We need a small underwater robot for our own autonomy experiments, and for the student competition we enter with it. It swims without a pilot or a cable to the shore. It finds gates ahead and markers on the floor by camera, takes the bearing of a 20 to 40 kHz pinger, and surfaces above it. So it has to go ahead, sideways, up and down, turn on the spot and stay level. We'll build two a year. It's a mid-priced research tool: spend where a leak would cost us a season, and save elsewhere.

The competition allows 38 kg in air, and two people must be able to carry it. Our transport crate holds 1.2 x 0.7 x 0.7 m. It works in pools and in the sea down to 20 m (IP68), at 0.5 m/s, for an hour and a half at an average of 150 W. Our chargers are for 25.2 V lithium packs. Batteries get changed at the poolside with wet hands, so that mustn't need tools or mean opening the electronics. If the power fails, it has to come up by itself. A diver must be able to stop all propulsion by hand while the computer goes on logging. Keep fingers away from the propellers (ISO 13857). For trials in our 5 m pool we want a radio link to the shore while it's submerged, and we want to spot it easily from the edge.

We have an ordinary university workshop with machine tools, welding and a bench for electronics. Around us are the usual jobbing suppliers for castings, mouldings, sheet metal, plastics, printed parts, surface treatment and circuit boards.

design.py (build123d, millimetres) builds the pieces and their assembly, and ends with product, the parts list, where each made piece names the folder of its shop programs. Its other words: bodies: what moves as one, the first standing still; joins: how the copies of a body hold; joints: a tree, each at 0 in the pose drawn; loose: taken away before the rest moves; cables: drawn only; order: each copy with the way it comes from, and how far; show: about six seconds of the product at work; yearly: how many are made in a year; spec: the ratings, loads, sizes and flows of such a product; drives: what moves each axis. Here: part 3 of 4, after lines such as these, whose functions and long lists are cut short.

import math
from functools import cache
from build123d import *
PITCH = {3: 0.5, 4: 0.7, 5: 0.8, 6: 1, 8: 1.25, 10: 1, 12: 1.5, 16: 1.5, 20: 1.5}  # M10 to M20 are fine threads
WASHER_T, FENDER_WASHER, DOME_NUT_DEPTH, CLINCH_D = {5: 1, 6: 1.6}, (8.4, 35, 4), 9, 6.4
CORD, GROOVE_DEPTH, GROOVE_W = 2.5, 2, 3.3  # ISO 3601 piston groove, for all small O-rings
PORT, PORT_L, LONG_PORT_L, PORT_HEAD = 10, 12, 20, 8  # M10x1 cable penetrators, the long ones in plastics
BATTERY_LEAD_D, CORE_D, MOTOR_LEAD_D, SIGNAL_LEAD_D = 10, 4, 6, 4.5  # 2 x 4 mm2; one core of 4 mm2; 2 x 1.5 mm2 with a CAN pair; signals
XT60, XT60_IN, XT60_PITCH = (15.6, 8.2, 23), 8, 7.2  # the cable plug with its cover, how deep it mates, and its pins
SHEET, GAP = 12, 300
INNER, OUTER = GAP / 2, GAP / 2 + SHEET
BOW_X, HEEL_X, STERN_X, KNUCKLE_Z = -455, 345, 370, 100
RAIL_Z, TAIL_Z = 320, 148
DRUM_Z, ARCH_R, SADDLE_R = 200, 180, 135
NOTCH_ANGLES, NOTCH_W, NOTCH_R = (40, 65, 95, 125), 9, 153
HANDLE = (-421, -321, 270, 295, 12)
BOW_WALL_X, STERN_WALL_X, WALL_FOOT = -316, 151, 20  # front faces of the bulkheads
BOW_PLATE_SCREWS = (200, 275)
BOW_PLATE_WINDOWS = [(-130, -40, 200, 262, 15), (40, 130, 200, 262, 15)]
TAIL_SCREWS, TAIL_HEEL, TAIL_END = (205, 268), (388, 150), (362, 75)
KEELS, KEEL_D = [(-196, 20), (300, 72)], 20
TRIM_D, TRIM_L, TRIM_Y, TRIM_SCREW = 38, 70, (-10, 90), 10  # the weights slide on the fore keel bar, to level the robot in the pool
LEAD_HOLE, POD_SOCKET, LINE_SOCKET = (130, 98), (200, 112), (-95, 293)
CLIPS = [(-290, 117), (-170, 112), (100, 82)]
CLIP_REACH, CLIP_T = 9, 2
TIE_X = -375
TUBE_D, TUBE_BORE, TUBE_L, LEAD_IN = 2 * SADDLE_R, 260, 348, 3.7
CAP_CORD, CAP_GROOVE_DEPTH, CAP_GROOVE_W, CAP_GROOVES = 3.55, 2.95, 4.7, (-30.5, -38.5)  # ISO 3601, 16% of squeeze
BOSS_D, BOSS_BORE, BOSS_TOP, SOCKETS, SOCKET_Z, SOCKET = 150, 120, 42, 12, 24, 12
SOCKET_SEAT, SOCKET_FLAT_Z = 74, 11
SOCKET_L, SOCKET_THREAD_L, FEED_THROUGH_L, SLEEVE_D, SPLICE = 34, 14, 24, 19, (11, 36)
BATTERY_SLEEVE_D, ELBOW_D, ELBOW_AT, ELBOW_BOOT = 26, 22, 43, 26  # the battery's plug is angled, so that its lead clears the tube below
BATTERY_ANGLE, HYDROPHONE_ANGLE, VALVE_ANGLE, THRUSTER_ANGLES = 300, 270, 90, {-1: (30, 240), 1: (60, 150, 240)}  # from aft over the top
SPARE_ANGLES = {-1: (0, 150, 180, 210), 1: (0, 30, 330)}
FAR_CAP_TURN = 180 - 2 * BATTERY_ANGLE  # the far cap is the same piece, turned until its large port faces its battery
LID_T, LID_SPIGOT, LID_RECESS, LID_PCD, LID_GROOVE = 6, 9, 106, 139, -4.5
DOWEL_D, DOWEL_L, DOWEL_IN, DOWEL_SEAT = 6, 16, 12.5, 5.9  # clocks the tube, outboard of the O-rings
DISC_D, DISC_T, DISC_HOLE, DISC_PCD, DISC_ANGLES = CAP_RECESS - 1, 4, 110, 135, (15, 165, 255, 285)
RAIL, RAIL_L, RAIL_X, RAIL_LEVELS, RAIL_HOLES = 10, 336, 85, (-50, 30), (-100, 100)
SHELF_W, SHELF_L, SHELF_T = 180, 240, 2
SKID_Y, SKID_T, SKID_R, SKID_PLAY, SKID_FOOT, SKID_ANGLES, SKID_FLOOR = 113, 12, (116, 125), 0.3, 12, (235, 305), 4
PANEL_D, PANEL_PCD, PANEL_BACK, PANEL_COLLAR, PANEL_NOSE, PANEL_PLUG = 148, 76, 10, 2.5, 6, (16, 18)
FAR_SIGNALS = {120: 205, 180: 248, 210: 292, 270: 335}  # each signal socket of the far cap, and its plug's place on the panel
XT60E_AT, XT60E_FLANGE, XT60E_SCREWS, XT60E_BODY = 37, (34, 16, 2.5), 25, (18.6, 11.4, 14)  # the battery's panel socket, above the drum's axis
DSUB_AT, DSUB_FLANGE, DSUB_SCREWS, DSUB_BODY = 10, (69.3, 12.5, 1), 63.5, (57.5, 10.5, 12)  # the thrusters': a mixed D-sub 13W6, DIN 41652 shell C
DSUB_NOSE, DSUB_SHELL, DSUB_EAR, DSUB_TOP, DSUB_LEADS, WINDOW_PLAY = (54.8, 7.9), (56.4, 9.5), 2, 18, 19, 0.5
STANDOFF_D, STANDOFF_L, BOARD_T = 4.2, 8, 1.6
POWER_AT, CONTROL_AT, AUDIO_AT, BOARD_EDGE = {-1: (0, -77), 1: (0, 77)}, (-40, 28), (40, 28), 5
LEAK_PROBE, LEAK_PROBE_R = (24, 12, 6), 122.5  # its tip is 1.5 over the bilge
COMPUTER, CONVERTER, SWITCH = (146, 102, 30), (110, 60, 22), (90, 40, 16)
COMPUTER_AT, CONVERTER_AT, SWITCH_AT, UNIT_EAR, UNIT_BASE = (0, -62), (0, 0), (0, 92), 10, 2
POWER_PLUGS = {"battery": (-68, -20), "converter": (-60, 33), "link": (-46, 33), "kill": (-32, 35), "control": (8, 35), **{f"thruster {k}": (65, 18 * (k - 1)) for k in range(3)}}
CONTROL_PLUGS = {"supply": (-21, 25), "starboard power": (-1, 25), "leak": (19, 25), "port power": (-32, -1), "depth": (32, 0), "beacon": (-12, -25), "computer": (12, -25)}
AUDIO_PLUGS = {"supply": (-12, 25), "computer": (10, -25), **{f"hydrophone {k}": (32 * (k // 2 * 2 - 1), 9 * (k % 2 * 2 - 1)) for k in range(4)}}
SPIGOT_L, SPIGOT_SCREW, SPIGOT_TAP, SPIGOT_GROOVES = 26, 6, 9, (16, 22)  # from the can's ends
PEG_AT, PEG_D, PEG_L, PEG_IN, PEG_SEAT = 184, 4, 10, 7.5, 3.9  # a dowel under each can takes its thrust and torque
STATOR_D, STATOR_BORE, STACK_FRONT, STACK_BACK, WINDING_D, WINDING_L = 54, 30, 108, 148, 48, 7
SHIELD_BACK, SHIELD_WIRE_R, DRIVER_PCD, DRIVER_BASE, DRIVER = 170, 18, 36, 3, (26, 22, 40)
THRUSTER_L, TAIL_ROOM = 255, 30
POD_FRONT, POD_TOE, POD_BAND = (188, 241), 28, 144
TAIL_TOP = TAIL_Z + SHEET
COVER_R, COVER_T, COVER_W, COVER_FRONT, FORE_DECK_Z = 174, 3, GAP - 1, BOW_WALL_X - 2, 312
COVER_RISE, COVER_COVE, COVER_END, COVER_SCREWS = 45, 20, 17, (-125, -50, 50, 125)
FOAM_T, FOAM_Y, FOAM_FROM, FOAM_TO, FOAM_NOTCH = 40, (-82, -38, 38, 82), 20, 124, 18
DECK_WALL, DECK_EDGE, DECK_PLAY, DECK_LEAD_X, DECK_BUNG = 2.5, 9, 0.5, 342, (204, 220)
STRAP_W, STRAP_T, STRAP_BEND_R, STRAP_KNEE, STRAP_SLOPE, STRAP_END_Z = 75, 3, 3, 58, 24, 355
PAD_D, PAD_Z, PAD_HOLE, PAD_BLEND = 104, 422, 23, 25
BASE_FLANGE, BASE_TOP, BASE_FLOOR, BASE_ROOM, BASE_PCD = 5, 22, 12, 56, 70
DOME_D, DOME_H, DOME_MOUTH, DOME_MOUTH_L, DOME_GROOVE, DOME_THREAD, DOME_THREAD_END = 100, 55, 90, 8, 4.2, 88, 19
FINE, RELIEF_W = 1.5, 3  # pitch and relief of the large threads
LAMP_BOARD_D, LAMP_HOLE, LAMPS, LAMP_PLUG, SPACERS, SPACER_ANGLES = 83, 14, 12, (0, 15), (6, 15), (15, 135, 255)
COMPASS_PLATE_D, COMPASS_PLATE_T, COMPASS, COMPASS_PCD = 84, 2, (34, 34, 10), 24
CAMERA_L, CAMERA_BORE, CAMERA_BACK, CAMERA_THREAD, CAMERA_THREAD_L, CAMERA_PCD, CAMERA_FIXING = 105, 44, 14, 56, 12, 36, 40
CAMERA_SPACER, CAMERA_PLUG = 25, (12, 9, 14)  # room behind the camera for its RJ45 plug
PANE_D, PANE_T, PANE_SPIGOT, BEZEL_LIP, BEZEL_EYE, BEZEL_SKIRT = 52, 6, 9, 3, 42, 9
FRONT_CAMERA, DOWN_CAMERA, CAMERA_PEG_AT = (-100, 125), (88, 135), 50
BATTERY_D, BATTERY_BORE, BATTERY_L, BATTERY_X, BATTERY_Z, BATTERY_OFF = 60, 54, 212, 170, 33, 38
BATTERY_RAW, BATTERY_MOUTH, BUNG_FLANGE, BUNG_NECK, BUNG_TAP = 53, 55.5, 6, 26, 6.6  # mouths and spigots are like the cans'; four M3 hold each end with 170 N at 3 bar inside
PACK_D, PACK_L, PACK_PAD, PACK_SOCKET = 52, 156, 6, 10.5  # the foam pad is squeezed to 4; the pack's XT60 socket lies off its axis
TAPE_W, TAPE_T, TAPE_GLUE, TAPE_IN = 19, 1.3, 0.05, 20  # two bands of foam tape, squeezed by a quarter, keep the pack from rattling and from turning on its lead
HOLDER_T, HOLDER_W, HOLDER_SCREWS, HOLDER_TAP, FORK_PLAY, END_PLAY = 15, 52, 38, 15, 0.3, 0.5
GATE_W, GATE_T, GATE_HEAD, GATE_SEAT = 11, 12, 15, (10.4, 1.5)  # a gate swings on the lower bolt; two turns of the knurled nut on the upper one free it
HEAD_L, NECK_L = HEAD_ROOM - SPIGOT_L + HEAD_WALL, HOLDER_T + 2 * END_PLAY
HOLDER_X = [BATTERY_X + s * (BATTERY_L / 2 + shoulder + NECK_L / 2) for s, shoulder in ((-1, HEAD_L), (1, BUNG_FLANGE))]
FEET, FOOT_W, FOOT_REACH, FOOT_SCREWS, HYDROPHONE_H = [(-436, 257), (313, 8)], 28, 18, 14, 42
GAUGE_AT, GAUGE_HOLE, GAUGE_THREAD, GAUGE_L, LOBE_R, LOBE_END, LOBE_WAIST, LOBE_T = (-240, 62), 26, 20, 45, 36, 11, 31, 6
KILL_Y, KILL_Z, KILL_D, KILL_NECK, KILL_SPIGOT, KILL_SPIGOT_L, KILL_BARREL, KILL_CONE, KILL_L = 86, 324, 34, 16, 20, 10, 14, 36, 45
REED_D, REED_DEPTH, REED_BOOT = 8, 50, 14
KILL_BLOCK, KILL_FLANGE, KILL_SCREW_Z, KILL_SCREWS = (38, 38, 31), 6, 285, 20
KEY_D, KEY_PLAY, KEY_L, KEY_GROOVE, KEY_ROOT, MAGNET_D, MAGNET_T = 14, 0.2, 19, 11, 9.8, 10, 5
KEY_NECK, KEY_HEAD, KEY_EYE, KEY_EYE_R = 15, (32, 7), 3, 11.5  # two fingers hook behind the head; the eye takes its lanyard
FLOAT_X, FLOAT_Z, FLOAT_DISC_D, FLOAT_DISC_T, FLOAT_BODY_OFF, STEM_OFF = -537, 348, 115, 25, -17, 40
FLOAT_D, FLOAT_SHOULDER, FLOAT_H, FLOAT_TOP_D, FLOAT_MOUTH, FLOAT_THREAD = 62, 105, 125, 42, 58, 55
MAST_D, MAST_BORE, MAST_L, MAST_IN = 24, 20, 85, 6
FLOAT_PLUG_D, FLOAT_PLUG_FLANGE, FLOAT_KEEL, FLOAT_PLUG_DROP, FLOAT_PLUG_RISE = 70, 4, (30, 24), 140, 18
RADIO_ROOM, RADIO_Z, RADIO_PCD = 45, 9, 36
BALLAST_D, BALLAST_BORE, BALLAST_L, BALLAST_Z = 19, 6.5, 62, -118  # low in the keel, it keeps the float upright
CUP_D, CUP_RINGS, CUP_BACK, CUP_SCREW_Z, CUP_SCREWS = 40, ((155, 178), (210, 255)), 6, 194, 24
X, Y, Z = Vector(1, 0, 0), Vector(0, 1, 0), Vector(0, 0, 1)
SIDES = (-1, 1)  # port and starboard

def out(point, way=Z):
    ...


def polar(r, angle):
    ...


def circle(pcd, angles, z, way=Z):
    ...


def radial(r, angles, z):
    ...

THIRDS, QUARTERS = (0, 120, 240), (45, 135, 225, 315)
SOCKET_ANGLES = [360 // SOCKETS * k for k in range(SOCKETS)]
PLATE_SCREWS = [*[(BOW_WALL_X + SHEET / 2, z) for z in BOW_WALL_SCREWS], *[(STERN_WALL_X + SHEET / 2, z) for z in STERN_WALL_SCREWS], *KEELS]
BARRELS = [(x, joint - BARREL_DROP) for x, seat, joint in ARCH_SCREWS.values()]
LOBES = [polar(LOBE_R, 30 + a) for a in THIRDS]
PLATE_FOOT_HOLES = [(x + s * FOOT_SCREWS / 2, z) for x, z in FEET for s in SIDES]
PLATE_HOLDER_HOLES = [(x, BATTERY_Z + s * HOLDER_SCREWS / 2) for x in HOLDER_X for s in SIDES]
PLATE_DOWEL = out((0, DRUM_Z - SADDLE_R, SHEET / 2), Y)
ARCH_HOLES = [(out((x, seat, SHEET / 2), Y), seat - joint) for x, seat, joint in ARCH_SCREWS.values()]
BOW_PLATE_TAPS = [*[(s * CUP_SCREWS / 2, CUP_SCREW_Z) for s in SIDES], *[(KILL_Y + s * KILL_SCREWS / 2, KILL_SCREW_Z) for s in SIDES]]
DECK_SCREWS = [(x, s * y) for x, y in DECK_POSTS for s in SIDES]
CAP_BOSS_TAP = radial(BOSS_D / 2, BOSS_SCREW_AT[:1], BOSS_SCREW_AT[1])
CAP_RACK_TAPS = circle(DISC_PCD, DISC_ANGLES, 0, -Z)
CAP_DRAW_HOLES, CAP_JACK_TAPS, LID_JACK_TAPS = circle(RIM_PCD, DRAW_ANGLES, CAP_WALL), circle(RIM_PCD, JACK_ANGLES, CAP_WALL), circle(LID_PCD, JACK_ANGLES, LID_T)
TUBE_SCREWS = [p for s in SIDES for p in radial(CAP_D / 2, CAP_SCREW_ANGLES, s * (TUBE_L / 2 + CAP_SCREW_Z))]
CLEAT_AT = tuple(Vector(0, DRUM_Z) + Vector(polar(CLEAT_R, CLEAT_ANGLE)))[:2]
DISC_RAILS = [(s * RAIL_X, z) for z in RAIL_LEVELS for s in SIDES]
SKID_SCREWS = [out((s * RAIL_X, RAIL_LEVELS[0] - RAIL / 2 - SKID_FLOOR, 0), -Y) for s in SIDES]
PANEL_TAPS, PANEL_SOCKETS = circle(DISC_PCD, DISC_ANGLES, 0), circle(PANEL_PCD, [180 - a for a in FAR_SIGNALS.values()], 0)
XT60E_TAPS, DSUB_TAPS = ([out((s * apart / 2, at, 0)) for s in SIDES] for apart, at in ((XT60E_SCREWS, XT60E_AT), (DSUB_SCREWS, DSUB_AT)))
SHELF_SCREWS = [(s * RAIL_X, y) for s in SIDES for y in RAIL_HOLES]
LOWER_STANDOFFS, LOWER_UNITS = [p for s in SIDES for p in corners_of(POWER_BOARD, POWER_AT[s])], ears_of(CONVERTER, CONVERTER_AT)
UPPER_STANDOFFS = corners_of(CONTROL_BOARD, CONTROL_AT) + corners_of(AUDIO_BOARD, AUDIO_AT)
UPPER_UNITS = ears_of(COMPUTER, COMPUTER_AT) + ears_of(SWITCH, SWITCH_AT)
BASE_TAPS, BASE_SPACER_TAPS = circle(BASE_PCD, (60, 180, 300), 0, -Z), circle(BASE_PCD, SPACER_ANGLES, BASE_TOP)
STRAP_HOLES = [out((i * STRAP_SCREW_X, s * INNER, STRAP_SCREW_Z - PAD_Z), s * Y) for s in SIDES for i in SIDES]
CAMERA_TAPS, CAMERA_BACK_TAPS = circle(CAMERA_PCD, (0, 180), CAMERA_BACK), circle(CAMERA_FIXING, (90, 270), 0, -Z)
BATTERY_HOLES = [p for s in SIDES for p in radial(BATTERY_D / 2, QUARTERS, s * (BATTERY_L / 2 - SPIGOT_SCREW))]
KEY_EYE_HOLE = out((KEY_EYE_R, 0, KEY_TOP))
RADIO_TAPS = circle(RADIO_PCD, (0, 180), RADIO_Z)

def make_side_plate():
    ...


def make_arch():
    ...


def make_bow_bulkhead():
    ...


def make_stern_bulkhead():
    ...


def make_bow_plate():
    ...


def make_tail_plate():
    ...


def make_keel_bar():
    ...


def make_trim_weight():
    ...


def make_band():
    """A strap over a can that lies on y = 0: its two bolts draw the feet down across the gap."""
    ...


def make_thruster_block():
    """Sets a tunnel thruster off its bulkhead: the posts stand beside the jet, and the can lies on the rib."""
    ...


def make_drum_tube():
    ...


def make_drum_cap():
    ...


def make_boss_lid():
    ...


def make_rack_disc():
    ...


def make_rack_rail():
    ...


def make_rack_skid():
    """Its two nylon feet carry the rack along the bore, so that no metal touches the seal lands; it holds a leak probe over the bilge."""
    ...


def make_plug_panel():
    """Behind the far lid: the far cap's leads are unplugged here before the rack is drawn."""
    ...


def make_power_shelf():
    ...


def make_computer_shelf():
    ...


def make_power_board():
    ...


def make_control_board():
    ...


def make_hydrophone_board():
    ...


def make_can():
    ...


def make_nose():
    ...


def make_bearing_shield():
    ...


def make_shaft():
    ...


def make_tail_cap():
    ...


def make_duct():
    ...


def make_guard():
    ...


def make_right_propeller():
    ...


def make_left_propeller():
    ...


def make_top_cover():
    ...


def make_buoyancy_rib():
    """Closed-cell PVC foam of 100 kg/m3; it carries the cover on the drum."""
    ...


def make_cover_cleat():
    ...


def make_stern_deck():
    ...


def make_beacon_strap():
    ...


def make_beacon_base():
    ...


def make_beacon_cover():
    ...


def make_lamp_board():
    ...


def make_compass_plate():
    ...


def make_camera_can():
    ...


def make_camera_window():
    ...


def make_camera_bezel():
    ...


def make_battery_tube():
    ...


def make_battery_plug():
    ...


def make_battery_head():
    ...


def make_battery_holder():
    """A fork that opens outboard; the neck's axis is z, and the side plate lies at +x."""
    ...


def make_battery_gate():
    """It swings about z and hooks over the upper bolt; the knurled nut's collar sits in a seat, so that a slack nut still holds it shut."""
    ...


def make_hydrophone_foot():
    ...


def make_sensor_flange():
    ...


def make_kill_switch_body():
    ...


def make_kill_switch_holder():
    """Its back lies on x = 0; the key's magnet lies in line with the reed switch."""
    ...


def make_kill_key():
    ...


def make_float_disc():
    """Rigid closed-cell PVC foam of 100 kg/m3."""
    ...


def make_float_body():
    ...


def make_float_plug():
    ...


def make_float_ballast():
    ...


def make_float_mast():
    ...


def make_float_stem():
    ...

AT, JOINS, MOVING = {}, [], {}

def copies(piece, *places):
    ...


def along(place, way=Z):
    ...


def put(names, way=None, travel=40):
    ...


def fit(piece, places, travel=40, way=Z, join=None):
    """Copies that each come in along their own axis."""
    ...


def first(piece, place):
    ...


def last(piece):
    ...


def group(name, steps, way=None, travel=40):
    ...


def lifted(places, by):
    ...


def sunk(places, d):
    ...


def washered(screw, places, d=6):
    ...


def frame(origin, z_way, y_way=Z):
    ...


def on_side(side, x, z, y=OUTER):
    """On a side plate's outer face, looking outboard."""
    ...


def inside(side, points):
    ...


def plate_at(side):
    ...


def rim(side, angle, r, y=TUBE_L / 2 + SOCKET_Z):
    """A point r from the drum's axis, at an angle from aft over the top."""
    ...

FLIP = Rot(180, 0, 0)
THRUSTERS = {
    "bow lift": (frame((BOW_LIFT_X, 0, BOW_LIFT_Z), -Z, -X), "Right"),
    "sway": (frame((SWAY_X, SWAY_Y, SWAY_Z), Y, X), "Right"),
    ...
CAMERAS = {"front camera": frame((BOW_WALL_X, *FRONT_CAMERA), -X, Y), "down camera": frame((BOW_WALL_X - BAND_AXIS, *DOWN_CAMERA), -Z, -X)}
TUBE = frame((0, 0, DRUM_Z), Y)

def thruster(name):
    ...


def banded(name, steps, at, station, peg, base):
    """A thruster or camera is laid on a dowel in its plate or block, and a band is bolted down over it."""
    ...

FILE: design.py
def mounted_thruster(name, block=False):
    return banded(name, thruster(name), THRUSTERS[name][0], PEG_AT if block else POD_BAND, PEG_AT, "Thruster block" if block else "Tail plate")


def camera(name):
    at = CAMERAS[name]
    pane = at * Pos(0, 0, CAMERA_L)
    window_steps = [*first("Camera window", pane), *fit("Window O-ring", lifted([pane], -PANE_SPIGOT / 2), 20, -Z)]
    return [*first("Camera can", at), *fit("Penetrator", [at * FLIP]), *fit("Camera spacer", [at * p for p in CAMERA_TAPS], 110),
            *fit("Camera", lifted([at], CAMERA_BACK + CAMERA_SPACER), 90), *fit("Screw M3x8", lifted([at * p for p in CAMERA_TAPS], CAMERA_SPACER + 3), 80),
            *group(f"{name} window", window_steps, along(at)), *fit("Camera bezel", [pane])]


def feed_through(at):
    """A wet-mate coupling through a plate, with a plug on each side."""
    return [*fit("Feed-through", [at]), *fit("Inner plug", [at * Pos(0, 0, -SHEET) * FLIP], 20)]


def keel_bars():
    fore, aft = (out((x, 0, z), -Y) for x, z in KEELS)
    weights = [frame((KEELS[0][0], y, KEELS[0][1]), -Y) for y in TRIM_Y]
    steps = [*first("Keel bar", fore), *[step for at in weights[::-1] for step in fit("Trim weight", [at], GAP)],
             *fit("Trim screw", [at * radial(KEEL_D / 2 + TRIM_SCREW, [0], 0)[0] for at in weights], 15)]
    return [*group("fore keel", steps, -Y), *fit("Keel bar", [aft])]


def side_plate(side):
    at = plate_at(side)
    steps = first("Side plate", at)
    steps += [*fit("Dowel", lifted([at * PLATE_DOWEL], -DOWEL_IN), 30, Z, (last("Side plate"), "press")), *fit("Barrel nut", [at * Pos(*p) for p in BARRELS]),
              *feed_through(on_side(side, *POD_SOCKET)), *fit("Cable clip", [on_side(side, *p) for p in CLIPS]),
              *fit("Screw M4x12", [on_side(side, *p, OUTER + CLIP_T) for p in CLIPS]),
              {"put": copies("Cable tie", frame((TIE_X, side * (INNER + SHEET / 2), (RAIL_Z + HANDLE[3]) / 2), -side * X)), "in_place": "tied"}]
    JOINS.append([last("Cable tie"), last("Side plate"), "tie"])
    feet = [frame((x, side * (OUTER + FOOT_REACH), z - SHEET / 2), Z, side * X) for x, z in FEET]
    steps += [*fit("Hydrophone foot", feet, 30, -X), *fit("Screw M4x20", inside(side, PLATE_FOOT_HOLES)), *fit("Hydrophone", lifted(feet, SHEET), 20)]
    forks = [frame((x - HOLDER_T / 2, side * (OUTER + BATTERY_OFF), BATTERY_Z), X, -side * Z) for x in HOLDER_X]
    steps += [*fit("Battery holder", forks, 40, -X), *washered("Fork bolt", inside(side, PLATE_HOLDER_HOLES), 5)]
    if side < 0:
        flange = on_side(side, *GAUGE_AT)
        steps += [*fit("Sensor flange", [flange]), *fit("Sunk screw M4x16", sunk([flange * Pos(*p, LOBE_T) for p in LOBES], 4)), *fit("Depth sensor", lifted([flange], LOBE_T), 60),
                  *fit("Sensor nut", inside(side, [GAUGE_AT]))]
    return [*group(f"side {side}", steps, side * Y, 80), *washered("Frame screw", [on_side(side, *p) for p in PLATE_SCREWS[:3] + (PLATE_SCREWS[3:] if side < 0 else [])])]


def battery_mouth(side, end):
    return frame((BATTERY_X + end * BATTERY_L / 2, side * (OUTER + BATTERY_OFF), BATTERY_Z), end * X)


def battery(side):
    """The head's lead is plugged into the pack, which stands at the tube's mouth; the relief valve goes in last, so that no air is squeezed in.
    The shut housing slides into its forks from outboard, with the robot standing."""
    fore, aft = (battery_mouth(side, end) for end in SIDES)
    tube, pack = aft * Pos(0, 0, -BATTERY_L / 2), aft * Pos(0, 0, SPIGOT_L - BATTERY_L)
    rings = lambda at: fit("Battery O-ring", [at * Pos(0, 0, -z) for z in SPIGOT_GROOVES], 30, -Z)
    head = [*first("Battery head", fore), *rings(fore), *fit("Battery penetrator", lifted([fore], HEAD_L + NECK_L))]
    steps, padded = first("Battery tube", tube), first("Battery pack", pack)
    for z, way in ((TAPE_IN, -Z), (PACK_L - TAPE_IN - TAPE_W, Z)):
        padded += fit("Pack tape", lifted([pack], z), 50, way, (last("Battery pack"), "glue"))
        JOINS.append([last("Pack tape"), last("Battery tube"), "press"])
    padded += fit("Battery pad", lifted([pack], PACK_L), 40, Z, (last("Battery pack"), "glue"))
    steps += [*group(f"battery pack {side}", padded, -X, BATTERY_L), *fit("Pack plug", [fore * Pos(0, PACK_SOCKET, -SPIGOT_L)], 40, Z, (last("Battery pack"), "press")),
              *group(f"battery head {side}", head, -X), *group(f"battery plug {side}", [*first("Battery plug", aft), *rings(aft)], X),
              *fit("Battery screw", sunk([tube * p for p in BATTERY_HOLES], 3), 15), *fit("Relief valve", lifted([aft], BUNG_FLANGE + NECK_L))]
    face, low = OUTER + BATTERY_OFF + BUNG_NECK / 2 + GATE_T, BATTERY_Z - HOLDER_SCREWS / 2
    gates = [frame((x, side * (face - GATE_T / 2), low), end * Y) for end, x in zip(SIDES, HOLDER_X)]
    pivots = [on_side(side, x, low, face) for x in HOLDER_X]
    return [*group(f"battery {side}", steps, side * Y, 80), put(copies("Battery gate", *gates), side * Y), *fit("Washer M5", pivots), *fit("Gate nut", lifted(pivots, WASHER_T[5])),
            *fit("Knurled nut", [on_side(side, x, low + HOLDER_SCREWS, face - GATE_SEAT[1]) for x in HOLDER_X])]


RACK_FRONT = DISC_T - TUBE_L / 2

RACK_Y = RACK_FRONT + RAIL_L / 2
LOWER, UPPER = (Pos(0, RACK_Y, DRUM_Z + z + RAIL / 2) for z in RAIL_LEVELS)


def shelf(piece, at, standoffs, boards, units):
    steps = first(piece, at)
    steps += [*fit("Standoff", [at * Pos(*p) for p in standoffs], 20, -Z, (last(piece), "press")), *fit("Rack rail", [at * Pos(s * RAIL_X, 0, -RAIL / 2) for s in SIDES], 20, -Z),
              *fit("Screw M3x10", [at * Pos(*p, SHELF_T) for p in SHELF_SCREWS])]
    for name, places in boards.items():
        steps += fit(name, [at * Pos(*place, STANDOFF_L) for place in places])
    for name, place in units.items():
        steps += fit(name, [at * Pos(*place, SHELF_T)])
    ears = UPPER_UNITS if at is UPPER else LOWER_UNITS
    return steps + fit("Screw M3x6", [at * Pos(*p, STANDOFF_L + BOARD_T) for p in standoffs] + [at * Pos(*p, SHELF_T + UNIT_BASE) for p in ears])


def drum_cap(side):
    turn = FAR_CAP_TURN * (side > 0)
    at = frame((0, side * TUBE_L / 2, DRUM_Z), side * Y) * Rot(0, 0, turn)
    steps = [*first("Drum cap", at), *fit("Cap O-ring", [at * Pos(0, 0, z) for z in CAP_GROOVES], 40, -Z), *fit("Face O-ring", lifted([at], BOSS_TOP - GROOVE_DEPTH + CORD / 2))]
    steps += fit("Boss screw", [at * p for p in CAP_BOSS_TAP], 15)
    ports = {(a if side < 0 else 180 - a - turn) % 360: at * p for p, a in zip(radial(SOCKET_SEAT, SOCKET_ANGLES, SOCKET_Z), SOCKET_ANGLES)}
    valve = ports.pop(VALVE_ANGLE)
    for angle, port in ports.items():
        steps += fit("Battery socket" if angle == BATTERY_ANGLE else "Thruster socket" if angle in THRUSTER_ANGLES[side] else "Spare socket" if angle in SPARE_ANGLES[side] else "Socket", [port], 25)
        if angle == HYDROPHONE_ANGLE:
            splice = fit("Splice", lifted([port], SOCKET_L), 20, Z, (last("Socket"), "glue"))
    return at, [*steps, *fit("Vacuum valve", [valve], 25), *fit("Valve cap", lifted([valve], 24), 25)], splice


def skids():
    steps = []
    for s in SIDES:
        at = frame((0, RACK_Y + s * SKID_Y, DRUM_Z), s * Y)
        skid = [*first("Rack skid", at), *fit("Leak probe", [at * Pos(0, -LEAK_PROBE_R, SKID_T / 2) * FLIP], 20, -Z, (last("Rack skid"), "glue"))]
        steps += [*group(f"skid {s}", skid, -Z), *fit("Screw M3x10", [at * p for p in SKID_SCREWS], 50)]
    return steps


def drum():
    near, steps, splice = drum_cap(-1)
    disc, far_disc = frame((0, RACK_FRONT, DRUM_Z), -Y), frame((0, RACK_FRONT + RAIL_L, DRUM_Z), Y)
    disc_screws = lambda at: fit("Rack screw", sunk([at * Pos(*p, DISC_T) for p in DISC_RAILS], 4))
    rack = [*first("Rack disc", disc),
            *group("power shelf", shelf("Power shelf", LOWER, LOWER_STANDOFFS, {"Power board": POWER_AT.values()}, {"Converter": CONVERTER_AT}) + skids(), Y),
            *group("computer shelf", shelf("Computer shelf", UPPER, UPPER_STANDOFFS, {"Control board": [CONTROL_AT], "Hydrophone board": [AUDIO_AT]},
                                           {"Computer": COMPUTER_AT, "Network switch": SWITCH_AT}), Y), *disc_screws(disc)]
    sockets, xt60, dsub = [far_disc * p for p in PANEL_SOCKETS], far_disc * Pos(0, XT60E_AT), far_disc * Pos(0, DSUB_AT)
    posts = lifted([far_disc * p for p in DSUB_TAPS], DSUB_FLANGE[2])
    end = [*first("Rack disc", far_disc), *fit("Plug panel", [far_disc], 20, -Z), *fit("Panel screw", lifted([far_disc * p for p in PANEL_TAPS], DISC_T), 20),
           *fit("Panel socket", sockets, 20), *fit("Battery panel socket", [xt60], 20), *fit("Screw M3x6", lifted([far_disc * p for p in XT60E_TAPS], XT60E_FLANGE[2]), 20),
           *fit("Power panel socket", [dsub], 20), *fit("Short spacer", posts, 20)]
    steps += [*group("rack", rack, Y, 80), *fit("Screw M4x12", lifted([near * p for p in CAP_RACK_TAPS], DISC_T), 20), *group("rack end", end, Y), *disc_screws(far_disc)]
    far, far_steps, far_splice = drum_cap(1)
    steps = [*group("cap with rack", steps, -Y, 380), *group("far cap", far_steps, Y, 80), *fit("Draw screw", [at * p for at in (near, far) for p in CAP_DRAW_HOLES], 20),
             *fit("Panel plug", sockets, 60), *fit("Battery panel plug", lifted([xt60], XT60E_FLANGE[2]), 60, Z, (last("Battery panel socket"), "press")),
             *fit("Power panel plug", [dsub], 60), *fit("Screw M3x6", lifted(posts, SPACERS[0] + DSUB_EAR), 60)]
    for at in sunk([TUBE * p for p in TUBE_SCREWS], 4):
        steps.append({"put": copies("Sunk screw M4x16", at), "path": [list(along(at) * 16.5), [0, math.copysign(150, at.position.Y), 0]]})
    for side, at in zip(SIDES, lifted([near, far], BOSS_TOP)):
        steps += [*group(f"lid {side}", [*first("Boss lid", at), *fit("Lid O-ring", lifted([at], LID_GROOVE), 20, -Z)], side * Y),
                  *fit("Lid screw", [at * p for p in circle(LID_PCD, QUARTERS, LID_T)])]
    return steps + splice + far_splice


def beacon():
    """Its lead is laid over the drum before the cover and the arches go on, and is plugged in under the base afterwards."""
    at = Pos(0, 0, PAD_Z)
    posts, board_z = [at * p for p in BASE_SPACER_TAPS], SPACERS[0]
    plate_z = board_z + BOARD_T + SPACERS[1]
    plate = at * Pos(0, 0, BASE_TOP + plate_z)
    compass = [*first("Compass plate", plate), *fit("Compass", [plate], 20, -Z), *fit("Screw M3x6", [plate * Pos(s * COMPASS_PCD / 2, 0, COMPASS_PLATE_T) for s in SIDES])]
    strap = [*first("Beacon strap", at), *fit("Clinch nut", [at * p * Pos(0, 0, -STRAP_T) * FLIP for p in STRAP_HOLES], 10, Z, (last("Beacon strap"), "press"))]
    steps = [*first("Beacon base", at), *fit("Socket", [at * FLIP]), *fit("Beacon O-ring", lifted([at], BASE_FLANGE + DOME_GROOVE)), *fit("Short spacer", posts),
             *fit("Lamp board", lifted([at], BASE_TOP + board_z)), *fit("Long spacer", lifted(posts, board_z + BOARD_T)), *group("compass", compass, Z),
             *fit("Screw M3x6", lifted(posts, plate_z + COMPASS_PLATE_T)), *fit("Beacon cover", lifted([at], BASE_FLANGE), 60),
             *group("strap", strap, -Z, 110), *fit("Screw M4x12", lifted([at * p for p in BASE_TAPS], STRAP_T))]
    return [*group("beacon", steps, Z, 60), *washered("Strap screw", lifted([at * p for p in STRAP_HOLES], SHEET), 5)]


def bow():
    face = BOW_X - SHEET
    holder, body = Pos(face, KILL_Y, KILL_Z), out((face, KILL_Y, KILL_Z), X)
    steps = [*fit("Bow plate", [frame((face, 0, 0), X)], 40, -Z),
             *washered("Frame screw", [out((face, s * (INNER + SHEET / 2), z), -X) for s in SIDES for z in BOW_PLATE_SCREWS])]
    switch = [*first("Kill switch holder", holder), *fit("Kill switch body", [body], 30, Z, (last("Kill switch holder"), "glue")),
              *fit("Reed switch", lifted([body], KILL_L), 60, Z, (last("Kill switch body"), "glue"))]
    return [*steps, *group("kill switch", switch, -X, 80), *fit("Float socket", [Pos(face, 0, 0)], 40, -X),
            *fit("Screw M5x16", [out((face - CUP_BACK, *p), -X) for p in BOW_PLATE_TAPS])]


KEY = frame((BOW_X - SHEET - KILL_BLOCK[2] + KEY_L, KILL_Y, KILL_Z), -X, Y) * Rot(0, 0, 180)


def kill_key():
    steps = [*first("Kill key", KEY), *fit("Magnet", [KEY], 20, -Z, (last("Kill key"), "glue")), *fit("Key O-ring", lifted([KEY], KEY_GROOVE), 30, -Z)]
    MOVING["key"] = [last(p) for p in ("Kill key", "Magnet", "Key O-ring")]
    return group("key", steps, -X)


def radio_float():
    disc, at, stem = (Pos(FLOAT_X + x, 0, FLOAT_Z) for x in (0, FLOAT_BODY_OFF, STEM_OFF))
    steps = [*first("Float plug", at), *fit("Float ballast", lifted([at], BALLAST_Z), 170, Z, (last("Float plug"), "glue")),
             *fit("Long penetrator", [at * Pos(0, 0, -FLOAT_PLUG_DROP) * FLIP]), *fit("Float disc", [disc], 60),
             *fit("Float O-ring", lifted([at], FLOAT_DISC_T + DOME_GROOVE)), *fit("Radio", lifted([at], RADIO_Z)),
             *fit("Screw M3x10", lifted([at * p for p in RADIO_TAPS], 3), 90), *fit("Float body", lifted([at], FLOAT_DISC_T), 200),
             *fit("Float mast", lifted([at], FLOAT_DISC_T + FLOAT_H - MAST_IN), 100, Z, (last("Float body"), "glue")), *fit("Float stem", [stem], 30, -Z),
             *fit("Fender washer", lifted([stem], FLOAT_DISC_T)), *fit("Stem screw", lifted([stem], FLOAT_DISC_T + FENDER_WASHER[2]))]
    MOVING["float"] = [name for step in steps for name in step["put"]]
    return group("float", steps, Z, 110)


def covers():
    cover = [*first("Top cover", Pos()), *fit("Buoyancy rib", [frame((0, y + FOAM_T / 2, 0), -Y) for y in FOAM_Y], 150, -Y, (last("Top cover"), "glue")),
             *fit("Cover cleat", [frame((0, y, 0), -Y) for y in (SHEET - INNER, INNER)], 150, -Y, (last("Top cover"), "glue"))]
    steps = [*group("cover", cover, Z, 150), *fit("Cover screw", [out((BOW_WALL_X + SHEET / 2, y, FORE_DECK_Z)) for y in COVER_SCREWS]),
             *fit("Arch", [plate_at(s) for s in SIDES], 200, Y)]
    for screw, (place, depth) in zip(("Short arch screw", "Long arch screw"), ARCH_HOLES):
        steps += washered(screw, [plate_at(s) * place for s in SIDES])
    return [*steps, *washered("Screw M5x25", [on_side(s, *CLEAT_AT) for s in SIDES], 5), *fit("Stern deck", [Pos()], 150),
            *fit("Deck screw", [out((*p, TAIL_Z), -Z) for p in DECK_SCREWS], 30), *fit("Cable bung", [Pos(DECK_LEAD_X, 0, DECK_BUNG[0])], 30, Z, (last("Stern deck"), "press"))]


wall_back = lambda y, z: out((BOW_WALL_X + SHEET, y, z), X)
stern_wall = [*first("Stern bulkhead", frame((STERN_WALL_X, 0, 0), X))]
ORDER = [*first("Bow bulkhead", frame((BOW_WALL_X, 0, 0), X)), *feed_through(out((BOW_WALL_X, *LINE_SOCKET), -X)),
         *group("front camera", camera("front camera"), -X), *fit("Screw M4x20", [wall_back(FRONT_CAMERA[0] + s * CAMERA_FIXING / 2, FRONT_CAMERA[1]) for s in SIDES]),
         *banded("down camera", camera("down camera"), CAMERAS["down camera"], CAMERA_PEG_AT, CAMERA_PEG_AT, "Bow bulkhead"),
         *mounted_thruster("sway", True), *mounted_thruster("bow lift", True), *side_plate(1),
         *group("stern bulkhead", stern_wall + mounted_thruster("stern lift", True), -Y), *keel_bars(),
         *washered("Frame screw", [on_side(1, *p) for p in PLATE_SCREWS[3:]]), *side_plate(-1), *bow(),
         *fit("Tail plate", [Pos(0, 0, TAIL_Z)], 200, X), *washered("Frame screw", [out((x, s * (INNER + SHEET / 2), TAIL_TOP)) for x in TAIL_SCREWS for s in SIDES]),
         *mounted_thruster("port drive"), *mounted_thruster("starboard drive"), *fit("Drum tube", [TUBE], 300, Y), *covers(),
         *beacon(), *drum(), *battery(-1), *battery(1), *kill_key(), *radio_float()]


# ---------------------------------------------------------------- cables
# Supply rails
#   Two batteries, 25.2 V (29.4 V full), never joined: each 7S pack (35 A) -> XT60 (35 A) in its housing's head -> potted lead -> its own M16 socket (40 A)
#     -> on the far side an XT60 on the panel -> its own power board, main fuse F1 (30 A). Both cores are 4 mm2 all the way: at the 30.1 A of the starboard peak
#     each gives off 4.2 W/m and warms by 19 K in the drum's still air, and by 25 K where the pack trips.
#     Plugging a pack into the drum switches the logic on; each pack is charged through its plug, in its shut housing, on or off the robot. A socket without its pack is dead.
#   Two thruster buses, 5.5 A a thruster at rated torque and 9.5 A at the peak, through a 15 A fuse, a 23 A plug and 2 x 1.5 mm2 for each;
#     the starboard three pass the panel on the D-sub's six 20 A contacts.
#     Port: port drive and stern lift, 11 A rated, 19 A peak. Starboard: starboard drive, bow lift and sway, 16.5 A rated, 28.5 A peak.
#     On each board two 30 A relays lie in series: K1 charges the bus through 15 ohms, and K2 bridges these once it is charged. The control board reads each pack
#     and each bus, and has an output of its own for each of the four relays. A bus that sags, or isn't charged in 0.3 s, loses both its relays, so that the 15 ohms
#     never feed a load, and the other bus runs on. It won't arm if a contact has stuck.
#     All four coils draw through the reed switch: the key pulled, or a watchdog timeout, drops them.
#     A leak drives the robot up on its lift thrusters, and drops them at the surface. The computer goes on logging.
#   Logic, 12 V, 2.5 A (1.6 A from either pack): ahead of F1, through a 3 A fuse and a diode on each board -> link -> converter -> computer, network switch
#     (and the cameras and float through it), control and hydrophone boards, beacon lamps.
#   5 V, 0.15 A: the control board's regulator -> controller, CAN, compass, depth sensor.
# Each thruster: its own driver in the can (10 A), on one cable with the bus and CAN; three phase leads go on to the stator. Its Hall leads are left out
# Cameras and float: Ethernet to the switch. Hydrophones: the amplifier's four inputs, and on to the computer's sound input.
# Depth sensor, two leak probes, compass and beacon lamps: the control board. Kill switch: the starboard power board, and the link. There are no brakes and no fans.
# Battery, thruster and signal sockets differ in poles and size, and each signal socket, outside and on the panel, has a key of its own: no plug goes into the wrong one.
# On the upper shelf the 12 V leads end in JST VH plugs, the computer's serial lead in a PH, and the other signals in XH: plugs that are alike have the same pins.
# The control board has a TVS array at each of its three CAN plugs.
# The far cap's leads end in plugs on the panel behind its lid, so that the rack draws out with the near cap. A sheathed cable of several cores is drawn as one

BLACK, BLUE, PALE, GREY, RED = "black rubber", "#2a8ae0 plastic", "#b7c6ef plastic", "#d9dcc8 plastic", "red plastic"
POLES = {-1: BLACK, 1: RED}
PIGTAILS = {60: (8, 40), 120: (14, 32), 150: (8, 52), 180: (10, 32), 210: (14, 52), 240: (14, 50), 270: (24, 42), 300: (14, 30)}  # by the far cap's socket: the straight run, and the crest over the panel


def cable(d, finish, *corners, bend=60, start="frame"):
    """Runs through the corners, each rounded as far as its two legs allow."""
    points = [Vector(c) for c in corners]
    legs = [(b - a).length for a, b in zip(points, points[1:])]
    ways = [(b - a).normalized() for a, b in zip(points, points[1:])]
    turns = [0, *(math.tan(math.radians(a.get_angle(b)) / 2) for a, b in zip(ways, ways[1:])), 0]
    fits = [0.98 * leg / max(a + b, 1e-6) for leg, a, b in zip(legs, turns, turns[1:])]
    through = [(points[0], ways[0])]
    for k in range(1, len(points) - 1):
        back = min(bend, fits[k - 1], fits[k]) * turns[k]
        a, b = points[k] - ways[k - 1] * back, points[k] + ways[k] * back
        middle = (a + b) / 2 + (points[k] - (a + b) / 2) / (1 + math.hypot(1, turns[k]))
        through += [(a, ways[k - 1]), (middle, (ways[k - 1] + ways[k]).normalized()), (b, ways[k])] if back > 1 else []
    through = [p for p, q in zip(through, [*through[1:], (points[-1],)]) if (p[0] - q[0]).length > 3 or p is through[0]] + [(points[-1], ways[-1])]
    return {"d": d, "finish": finish, "through": [[start if k == 0 else "frame", [round(v, 2) for v in p], [round(v, 4) for v in way]] for k, (p, way) in enumerate(through)]}


def from_socket(side, angle, straight=25):
    return rim(side, angle, SOCKET_SEAT + SOCKET_L), rim(side, angle, SOCKET_SEAT + SOCKET_L + straight)


def through_notch(side, angle, inboard):
    return rim(side, angle, NOTCH_R - 6, 225), rim(side, angle, NOTCH_R - 6, inboard)


def into_thruster(name, straight=32):
    """The lead's last bend ends outside the penetrator; from there it runs straight to the driver."""
    at = THRUSTERS[name][0]
    return [(at * Pos(0, 0, z)).position for z in (THRUSTER_L + straight, THRUSTER_L + PORT_HEAD, SHIELD_BACK + DRIVER[2])]


def into_camera(name, straight):
    return (CAMERAS[name] * Pos(0, 0, -straight)).position, (CAMERAS[name] * Pos(0, 0, CAMERA_BACK + CAMERA_SPACER - CAMERA_PLUG[2])).position


def clipped(side, k, way):
    x, z = CLIPS[k]
    return [(x + way * dx, side * (OUTER + 3.6), z - CLIP_REACH) for dx in (-20, 20)]


def pack_core(s, pole):
    """A core of the battery's lead, from the penetrator through one slack loop to the pack's plug."""
    start, end, far = HEAD_L + NECK_L - LONG_PORT_L, XT60[2] - XT60_IN - SPIGOT_L, PACK_SOCKET - 24.5
    corners = [(2.1, 0, start), (2.1, 0, start - 6.6), (2.1, PACK_SOCKET, start - 14), (2.1, PACK_SOCKET, end + 1), (2.5, far, end + 1), (5, far, end + 25.5),
               (7.5, PACK_SOCKET, end + 25.5), (XT60_PITCH / 2 + 1, PACK_SOCKET, end)]
    return cable(CORE_D, POLES[pole], *[(battery_mouth(s, -1) * Pos(pole * x, y, z)).position for x, y, z in corners])


def side_cables(s):
    """What both sides have: a battery lead, a pod lead and two hydrophone leads."""
    (bow_x, bow_z), (stern_x, stern_z), y, tip = *FEET, s * (OUTER + FOOT_REACH), SHEET / 2 + HYDROPHONE_H
    battery_y, (pod_x, pod_z) = s * (OUTER + BATTERY_OFF), POD_SOCKET
    splice = rim(s, HYDROPHONE_ANGLE, SOCKET_SEAT + SOCKET_L + SPLICE[1])
    elbow, gland = rim(s, BATTERY_ANGLE, SOCKET_SEAT + ELBOW_AT, TUBE_L / 2 + SOCKET_Z + ELBOW_BOOT), (battery_mouth(s, -1) * Pos(0, 0, HEAD_L + NECK_L - LONG_PORT_L)).position
    return [cable(BATTERY_LEAD_D, BLACK, elbow, elbow + s * Y * 38, (-24, s * 262, 48), (-24, battery_y, BATTERY_Z), gland, bend=40),
            *[pack_core(s, pole) for pole in SIDES],
            cable(5, GREY, (pod_x, s * (INNER - SOCKET_L), pod_z), (pod_x, s * 92, pod_z), (395, s * 18, 135), (490, s * 25, 165),
                  *into_thruster("port drive" if s < 0 else "starboard drive", 75)),
            cable(3, BLACK, splice - X * 2, splice - X * 2 - Z * 12, (-50, s * 185, 32), (-125, s * 168, 50), *clipped(s, 1, -1), *clipped(s, 0, -1), (-345, s * 167, 70), (-425, s * 167, 90),
                  (-430, s * 170, 200), (bow_x, y + s * 27, 245), (bow_x, y + s * 27, bow_z + tip + 16), (bow_x, y, bow_z + tip + 16), (bow_x, y, bow_z + tip), bend=30),
            cable(3, BLACK, splice + X * 2, splice + X * 2 - Z * 12, (4, s * 218, 44), (8, s * 214, 70), (40, s * 186, 70), (64, s * 184, 71), (72, s * (OUTER + 3.6), 73), clipped(s, 2, 1)[1],
                  (175, s * 238, 76), (245, s * 285, -12), (305, s * 240, 100),
                  (stern_x, y, 95), (stern_x, y, stern_z + tip), bend=30)]


def coil():
    """The float's line runs free to the top one of its loose turns on the fore deck; only its inboard end, under the last turn, is tied to the port handle."""
    x = FLOAT_X + FLOAT_BODY_OFF
    eye = (-INNER + 4.5, (RAIL_Z + HANDLE[3]) / 2)
    points = [(x, 0, FLOAT_Z + RADIO_Z), (x, 0, FLOAT_Z - FLOAT_PLUG_DROP - 12), (x, 0, FLOAT_Z - FLOAT_PLUG_DROP - 50), (-520, -80, 200), (-485, -120, 326), (-400, -134, 328), (-310, -140, 336)]
    strays = {3: [(-190, -110), (-195, -10), (-215, 115)], 7: [(-190, -120), (-165, 0), (-175, 125)], 11: [(-200, -120), (-150, 25), (-170, 120)]}
    for turn in range(13):
        grow, z = 24 * math.sin(2.4 * turn), FORE_DECK_Z + 20 - turn
        waist = 22 * math.cos(1.7 * turn)
        aft = [(-150 + grow / 2, -122 + grow / 3, z + 10), (-128 + grow * 0.8, 5, z + 22 + grow * 0.7), (-168 + grow / 2, 128 + grow / 2, z + 6)]
        points += [(-235, -144 + grow / 2, z + 6), *([(x, y, z + 12) for x, y in strays[turn]] if turn in strays else aft),
                   (-255, 132 + grow / 2, z + 2), (-322 - grow / 3, 88, z + 2), (-282 + waist, -5, z), (-318 - grow / 3, -112 + waist / 2, z + 3)]
    line_y, line_z = LINE_SOCKET
    points[-1:] = [(-305, -130, 322), (TIE_X + 30, *eye), (TIE_X - 45, *eye), (TIE_X - 45, line_y, line_z), (BOW_WALL_X - SOCKET_L, line_y, line_z)]
    return cable(4, PALE, *points, bend=90, start="float")


def lanyard():
    """From the kill key's eye to the sill of the bow plate's window."""
    eye, sill = (KEY * KEY_EYE_HOLE).position, BOW_PLATE_WINDOWS[1][2]
    return cable(2, BLACK, eye - along(KEY) * KEY_HEAD[1], eye - X * 14, (eye.X - 14, KILL_Y + 15, 215), (-500, KILL_Y + 15, 175), (BOW_X - SHEET - 12, KILL_Y, sill + 12),
                 (BOW_X - SHEET / 2, KILL_Y, sill + 12), (BOW_X - SHEET / 2, KILL_Y, sill), bend=20, start="key")


def terminal(shelf_at, board_at, plugs, name):
    return (shelf_at * Pos(board_at[0] + plugs[name][0], board_at[1] + plugs[name][1], STANDOFF_L + BOARD_T)).position


def on_unit(shelf_at, at, size, x):
    return (shelf_at * Pos(at[0] + x, at[1], SHELF_T + size[2])).position


power = lambda side, name: terminal(LOWER, POWER_AT[side], POWER_PLUGS, name)
control = lambda name: terminal(UPPER, CONTROL_AT, CONTROL_PLUGS, name)
audio = lambda name: terminal(UPPER, AUDIO_AT, AUDIO_PLUGS, name)
converter = lambda x: on_unit(LOWER, CONVERTER_AT, CONVERTER, x)
computer = lambda x: on_unit(UPPER, COMPUTER_AT, COMPUTER, x)
switch = lambda x: on_unit(UPPER, SWITCH_AT, SWITCH, x)


def above(point):
    """The wires run in one plane over each shelf."""
    return Vector(point.X, point.Y, DRUM_Z + (88 if point.Z > DRUM_Z else 8))


def on_panel(x, z, height):
    """A point over the panel's face, or behind it, from the drum's axis."""
    return Vector(x, RACK_FRONT + RAIL_L + height, DRUM_Z + z)


def from_boss(side, angle, straight=22):
    return rim(side, angle, SOCKET_SEAT - SOCKET_THREAD_L), rim(side, angle, SOCKET_SEAT - SOCKET_THREAD_L - straight)


def to_rack(d, finish, side, start, end, higher=0):
    lane = above(end) + Z * higher
    return cable(d, finish, *start, Vector(end.X, side * 134, lane.Z), lane, end, bend=max(17, 3 * d))


def inner_lead(side, angle, end, d=SIGNAL_LEAD_D, higher=0):
    """A sheathed cable of two to six cores to its plug on the rack: from a socket of the near cap, or from the back of a signal socket on the far cap's panel."""
    if side < 0:
        start = *from_boss(side, angle), rim(side, angle, 38, 156)
    else:
        start = [on_panel(*polar(PANEL_PCD / 2, FAR_SIGNALS[angle]), -back) for back in (PANEL_BACK, PANEL_BACK + 14)]
    return to_rack(d, BLACK, side, start, end, higher)


def pigtail(d, finish, angle, place, top, aside=(0, 0, 0)):
    """From a socket of the far cap across the boss to its plug on the panel, long enough to be pulled off."""
    straight, crest = PIGTAILS[angle]
    return cable(d, finish, *[p + aside for p in from_boss(1, angle, straight)], on_panel(*place, crest), on_panel(*place, top), bend=3.2 * d)


def battery_cores(pole):
    """One pole of both batteries inside the drum: a single silicone core to each power board, the far one by way of the panel."""
    aside, pin = Vector(rim(0, BATTERY_ANGLE + 90, 2.2) - Z * DRUM_Z) * pole, (pole * XT60_PITCH / 2, XT60E_AT)
    near = [p + aside for p in (*from_boss(-1, BATTERY_ANGLE), rim(-1, BATTERY_ANGLE, 38, 156 - 2 * pole))]
    far = [on_panel(*pin, -back) for back in (XT60E_BODY[2], XT60E_BODY[2] + 16 + 2 * pole)]
    return [*[to_rack(CORE_D, POLES[pole], s, start, power(s, "battery") + X * pin[0], 8 - 2.5 * pole) for s, start in zip(SIDES, (near, far))],
            pigtail(CORE_D, POLES[pole], BATTERY_ANGLE, pin, XT60E_FLANGE[2] + XT60[2] - XT60_IN, aside)]


def far_thruster_leads(k, angle):
    """Through a third of the D-sub; the leads lie one over another on their way to the power board."""
    place = (k - 1) * DSUB_LEADS, DSUB_AT
    back = [on_panel(*place, -depth) for depth in (DSUB_BODY[2], DSUB_BODY[2] + 20)]
    return [pigtail(MOTOR_LEAD_D, BLACK, angle, place, DSUB_TOP), to_rack(MOTOR_LEAD_D, BLACK, 1, back, power(1, f"thruster {k}"), 7 * (2 - k))]


def probe_lead(s):
    y, past = RACK_Y + s * (SKID_Y + (SKID_T + LEAK_PROBE[2]) / 2), RACK_Y + s * (SHELF_L / 2 + 8)
    top = DRUM_Z - LEAK_PROBE_R + LEAK_PROBE[1] / 2
    return cable(2, RED, (0, y, top), (0, y, top + 20), (0, past, top + 50), (0, past, DRUM_Z + 88), above(control("leak")), control("leak"), bend=14)


def jumper(a, b):
    past = [Vector(p.X, 132, above(p).Z) for p in (a, b)] if above(a).Z != above(b).Z else []
    return cable(2.5, RED, a, above(a), *past, above(b), b, bend=12)


gauge_x, gauge_z = GAUGE_AT
far_hole = lambda dx, dz, inboard: [(gauge_x + dx, 205, gauge_z + dz), (gauge_x + dx, inboard, gauge_z + dz)]
CABLES = [
    *side_cables(-1), *side_cables(1), coil(), lanyard(),
    cable(6, BLACK, *from_socket(-1, 120, 22), rim(-1, 95, NOTCH_R - 6, 200), rim(-1, 95, NOTCH_R - 6, 135), (0, -105, 343), (0, 0, 343), (0, 0, PAD_Z - SOCKET_L), bend=22),  # beacon
    cable(5, BLUE, *from_socket(-1, 60, 20), (110, -210, 300), (100, -200, 365), rim(-1, 65, NOTCH_R - 6, 190), rim(-1, 65, NOTCH_R - 6, 122), rim(-1, 92, 165, 122), rim(-1, 118, 165, 122), (-150, -115, 290), (-230, *LINE_SOCKET),
          (BOW_WALL_X + SHEET + SOCKET_L, *LINE_SOCKET), bend=30),  # data to the float's line
    cable(6, BLACK, *from_socket(-1, 30, 55), (190, -140, 305), (205, -95, 385), (300, -25, 410), (DECK_LEAD_X, 0, 320), (DECK_LEAD_X, 0, 250), (DECK_LEAD_X, 0, 11),
          *into_thruster("stern lift"), bend=80),
    cable(5, BLACK, *from_socket(-1, 330, 28), (LEAD_HOLE[0], -208, LEAD_HOLE[1]), (LEAD_HOLE[0], -115, LEAD_HOLE[1]), (100, -100, 45), (-150, -85, 48), (gauge_x, -85, gauge_z),
          (gauge_x, GAUGE_L - OUTER - LOBE_T, gauge_z), bend=25),  # depth sensor
    cable(7, BLUE, *from_socket(-1, 240, 60), (-10, -265, 8), (130, -290, 10), (POD_SOCKET[0], -236, POD_SOCKET[1]), (POD_SOCKET[0], -OUTER - SOCKET_L, POD_SOCKET[1]), bend=120),  # port pod
    cable(7, BLUE, *from_socket(1, 60, 30), (80, 195, 385), (135, 200, 335), (135, 215, 150), (150, 250, 100), (POD_SOCKET[0], 240, POD_SOCKET[1]), (POD_SOCKET[0], OUTER + SOCKET_L, POD_SOCKET[1])),  # starboard pod
    cable(6, BLACK, *from_socket(1, 120, 100), (-210, 125, 385), (-335, KILL_Y, KILL_Z), (BOW_X - SHEET + KILL_L + REED_BOOT, KILL_Y, KILL_Z), bend=150),  # kill switch
    cable(6, BLACK, *from_socket(1, 150, 30), *through_notch(1, 125, 118), (-170, 118, 280), *into_thruster("sway", 42), bend=24),
    cable(6, BLACK, *from_socket(1, 180, 45), (-175, 205, 110), *far_hole(0, 6.5, 100), (-250, -60, 95), *into_camera("front camera", 60), bend=30),
    cable(6, BLACK, *from_socket(1, 210, 45), *far_hole(5.5, -3.5, 112), (-280, 92, 195), *into_camera("down camera", 60), bend=25),
    cable(6, BLACK, *from_socket(1, 240, 45), (-170, 215, 35), *far_hole(-5.5, -3.5, -35), (-290, -45, 44), *into_thruster("bow lift"), bend=22),
    *[core for pole in SIDES for core in battery_cores(pole)], inner_lead(1, 120, power(1, "kill")),
    *[pigtail(SIGNAL_LEAD_D, BLACK, angle, polar(PANEL_PCD / 2, place), PANEL_PLUG[1]) for angle, place in FAR_SIGNALS.items()],
    *[inner_lead(-1, angle, power(-1, f"thruster {k}"), MOTOR_LEAD_D, 7 * k) for k, angle in enumerate(THRUSTER_ANGLES[-1])],
    *[lead for k, angle in enumerate(THRUSTER_ANGLES[1]) for lead in far_thruster_leads(k, angle)],
    inner_lead(-1, 120, control("beacon")), inner_lead(-1, 330, control("depth")), inner_lead(-1, 60, switch(-30)), inner_lead(1, 180, switch(-15)), inner_lead(1, 210, switch(0)),
    *[inner_lead(SIDES[k % 2], HYDROPHONE_ANGLE, audio(f"hydrophone {k}"), 2) for k in range(4)],
    jumper(power(-1, "converter"), converter(-45)), jumper(power(-1, "link"), power(1, "link")),
    jumper(converter(45), computer(60)), jumper(converter(30), switch(30)), jumper(converter(-15), control("supply")),
    jumper(converter(15), audio("supply")), jumper(control("port power"), power(-1, "control")), jumper(control("starboard power"), power(1, "control")),
    jumper(control("computer"), computer(-30)),
    jumper(audio("computer"), computer(40)), jumper(switch(15), computer(15)),
    *[probe_lead(s) for s in SIDES],
    *[cable(2, RED, *[(at * Pos(x, y, z)).position for y, z in ((DRIVER[1] / 2, SHIELD_BACK + 20), (SHIELD_WIRE_R, SHIELD_BACK + 20), (SHIELD_WIRE_R, STACK_BACK + WINDING_L))])
      for at, hand in THRUSTERS.values() for x in (-2.1, 0, 2.1)],
    cable(4.5, BLACK, (0, 0, PAD_Z + SOCKET_THREAD_L), (0, 0, PAD_Z + BASE_TOP + sum(SPACERS) + BOARD_T - COMPASS[2])),
    *[cable(1.5, colour, (x, 0, PAD_Z + SOCKET_THREAD_L), (x, 0, PAD_Z + BASE_TOP - 1), (x, LAMP_PLUG[1], PAD_Z + BASE_TOP - 1), (x, LAMP_PLUG[1], PAD_Z + BASE_TOP + SPACERS[0]), bend=6)
      for x, colour in ((-1, RED), (1, BLACK))],
]

# ---------------------------------------------------------------- the product

GOLD, WHITE, DARK, SLATE, YELLOW, BRIGHT = "#c9b479 anodised aluminium", "#ecebe2 plastic", "#171211 plastic", "#7d8283 plastic", "yellow plastic", "stainless steel"
PP, PVC, ACETAL, ACRYLIC, NYLON = "PP", "PVC", "acetal (POM)", "acrylic", "PA12"
ALLOY, SHEET_ALLOY, STEEL = "aluminium 6061-T6", "aluminium 5052-H32", "stainless steel 316"
MOTOR = "frameless brushless motor 54 x 40, 24 V 120 W, with Hall sensors"
VALVE = "vacuum test valve M12x1.5 with O-ring and cap"
TORQUE, PEAK_TORQUE, RPM = 0.45, 0.8, 2500  # direct drive: 40 N of thrust at 5.5 A; 9.5 A at the peak


def made(folder, material, finish, **more):
    return {"folder": folder, "material": material, "finish": finish, **more}


def bought(name, finish, grams, **more):
    return {"bought": name, "finish": finish, "grams": grams, **more}


def stainless(name, finish=BRIGHT):
    return {"bought": name, "finish": finish, "material": STEEL}


def o_ring(size):
    return {"bought": f"ORING {size}", "material": "rubber NBR"}


def thread(d, start, end, male=True, at=(0, 0)):
    return {"male": male, "d": d, "pitch": PITCH.get(d, FINE), "from": [*at, start], "to": [*at, end]}


def spacer(length):
    return bought(f"brass hex spacer M3x{length}, male and female", "brass", 0.2 * length, threads=[thread(3, 0, -6), thread(3, length, length - min(length - 1, 8), False)])


def wet_socket(kind, grams):
    return bought(f"wet-mate bulkhead connector M12x1.5 with O-ring and moulded plug, {kind}", DARK, grams, threads=[thread(SOCKET, 0, -SOCKET_THREAD_L)])


def panel_socket(kind):
    return bought(f"keyed panel socket M12x1.5, {kind}", BRIGHT, 8, threads=[thread(SOCKET, 0, -PANEL_BACK), thread(PORT, PANEL_COLLAR + PANEL_NOSE, PANEL_COLLAR)])


def panel_plug(kind):
    return bought(f"keyed cable plug with locking sleeve, {kind}", DARK, 6, threads=[thread(PORT, PANEL_COLLAR, PANEL_COLLAR + PANEL_NOSE + 1, False)])


def spin(turns, *names):
    return {name: 360 * turns for name in names}


if __name__ == "__main__":
    assembly = Compound(children=[
        *[at * make_side_plate() for at in AT["Side plate"]],  # Side plate
        *[at * make_arch() for at in AT["Arch"]],  # Arch
        *[at * make_bow_bulkhead() for at in AT["Bow bulkhead"]],  # Bow bulkhead
        *[at * make_stern_bulkhead() for at in AT["Stern bulkhead"]],  # Stern bulkhead
        *[at * make_bow_plate() for at in AT["Bow plate"]],  # Bow plate
        *[at * make_tail_plate() for at in AT["Tail plate"]],  # Tail plate
        *[at * make_keel_bar() for at in AT["Keel bar"]],  # Keel bar
        *[at * make_trim_weight() for at in AT["Trim weight"]],  # Trim weight
        *[at * make_band() for at in AT["Band"]],  # Band
        *[at * make_thruster_block() for at in AT["Thruster block"]],  # Thruster block
        *[at * make_drum_tube() for at in AT["Drum tube"]],  # Drum tube
        *[at * make_drum_cap() for at in AT["Drum cap"]],  # Drum cap
        *[at * make_boss_lid() for at in AT["Boss lid"]],  # Boss lid
        *[at * make_rack_disc() for at in AT["Rack disc"]],  # Rack disc
        *[at * make_rack_rail() for at in AT["Rack rail"]],  # Rack rail
        *[at * make_rack_skid() for at in AT["Rack skid"]],  # Rack skid
        *[at * make_plug_panel() for at in AT["Plug panel"]],  # Plug panel
        *[at * make_power_shelf() for at in AT["Power shelf"]],  # Power shelf
        *[at * make_computer_shelf() for at in AT["Computer shelf"]],  # Computer shelf
        *[at * make_power_board() for at in AT["Power board"]],  # Power board
        *[at * make_control_board() for at in AT["Control board"]],  # Control board
        *[at * make_hydrophone_board() for at in AT["Hydrophone board"]],  # Hydrophone board
        *[at * make_lamp_board() for at in AT["Lamp board"]],  # Lamp board
        *[at * make_can() for at in AT["Can"]],  # Can
        *[at * make_nose() for at in AT["Nose"]],  # Nose
        *[at * make_bearing_shield() for at in AT["Bearing shield"]],  # Bearing shield
        *[at * make_shaft() for at in AT["Shaft"]],  # Shaft
        *[at * make_tail_cap() for at in AT["Tail cap"]],  # Tail cap
        *[at * make_duct() for at in AT["Duct"]],  # Duct
        *[at * make_guard() for at in AT["Guard"]],  # Guard
        *[at * make_right_propeller() for at in AT["Right propeller"]],  # Right propeller
        *[at * make_left_propeller() for at in AT["Left propeller"]],  # Left propeller
        *[at * make_top_cover() for at in AT["Top cover"]],  # Top cover
        *[at * make_buoyancy_rib() for at in AT["Buoyancy rib"]],  # Buoyancy rib
        *[at * make_cover_cleat() for at in AT["Cover cleat"]],  # Cover cleat
        *[at * make_stern_deck() for at in AT["Stern deck"]],  # Stern deck
        *[at * make_beacon_strap() for at in AT["Beacon strap"]],  # Beacon strap
        *[at * make_beacon_base() for at in AT["Beacon base"]],  # Beacon base
        *[at * make_beacon_cover() for at in AT["Beacon cover"]],  # Beacon cover
        *[at * make_compass_plate() for at in AT["Compass plate"]],  # Compass plate
        *[at * make_camera_can() for at in AT["Camera can"]],  # Camera can
        *[at * make_camera_window() for at in AT["Camera window"]],  # Camera window
        *[at * make_camera_bezel() for at in AT["Camera bezel"]],  # Camera bezel
        *[at * make_battery_tube() for at in AT["Battery tube"]],  # Battery tube
        *[at * make_battery_plug() for at in AT["Battery plug"]],  # Battery plug
        *[at * make_battery_head() for at in AT["Battery head"]],  # Battery head
        *[at * make_battery_holder() for at in AT["Battery holder"]],  # Battery holder
        *[at * make_battery_gate() for at in AT["Battery gate"]],  # Battery gate
        *[at * make_hydrophone_foot() for at in AT["Hydrophone foot"]],  # Hydrophone foot
        *[at * make_sensor_flange() for at in AT["Sensor flange"]],  # Sensor flange
        *[at * make_kill_switch_body() for at in AT["Kill switch body"]],  # Kill switch body
        *[at * make_kill_switch_holder() for at in AT["Kill switch holder"]],  # Kill switch holder
        *[at * make_kill_key() for at in AT["Kill key"]],  # Kill key
        *[at * make_float_disc() for at in AT["Float disc"]],  # Float disc
        *[at * make_float_body() for at in AT["Float body"]],  # Float body
        *[at * make_float_plug() for at in AT["Float plug"]],  # Float plug
        *[at * make_float_ballast() for at in AT["Float ballast"]],  # Float ballast
        *[at * make_float_mast() for at in AT["Float mast"]],  # Float mast
        *[at * make_float_stem() for at in AT["Float stem"]],  # Float stem
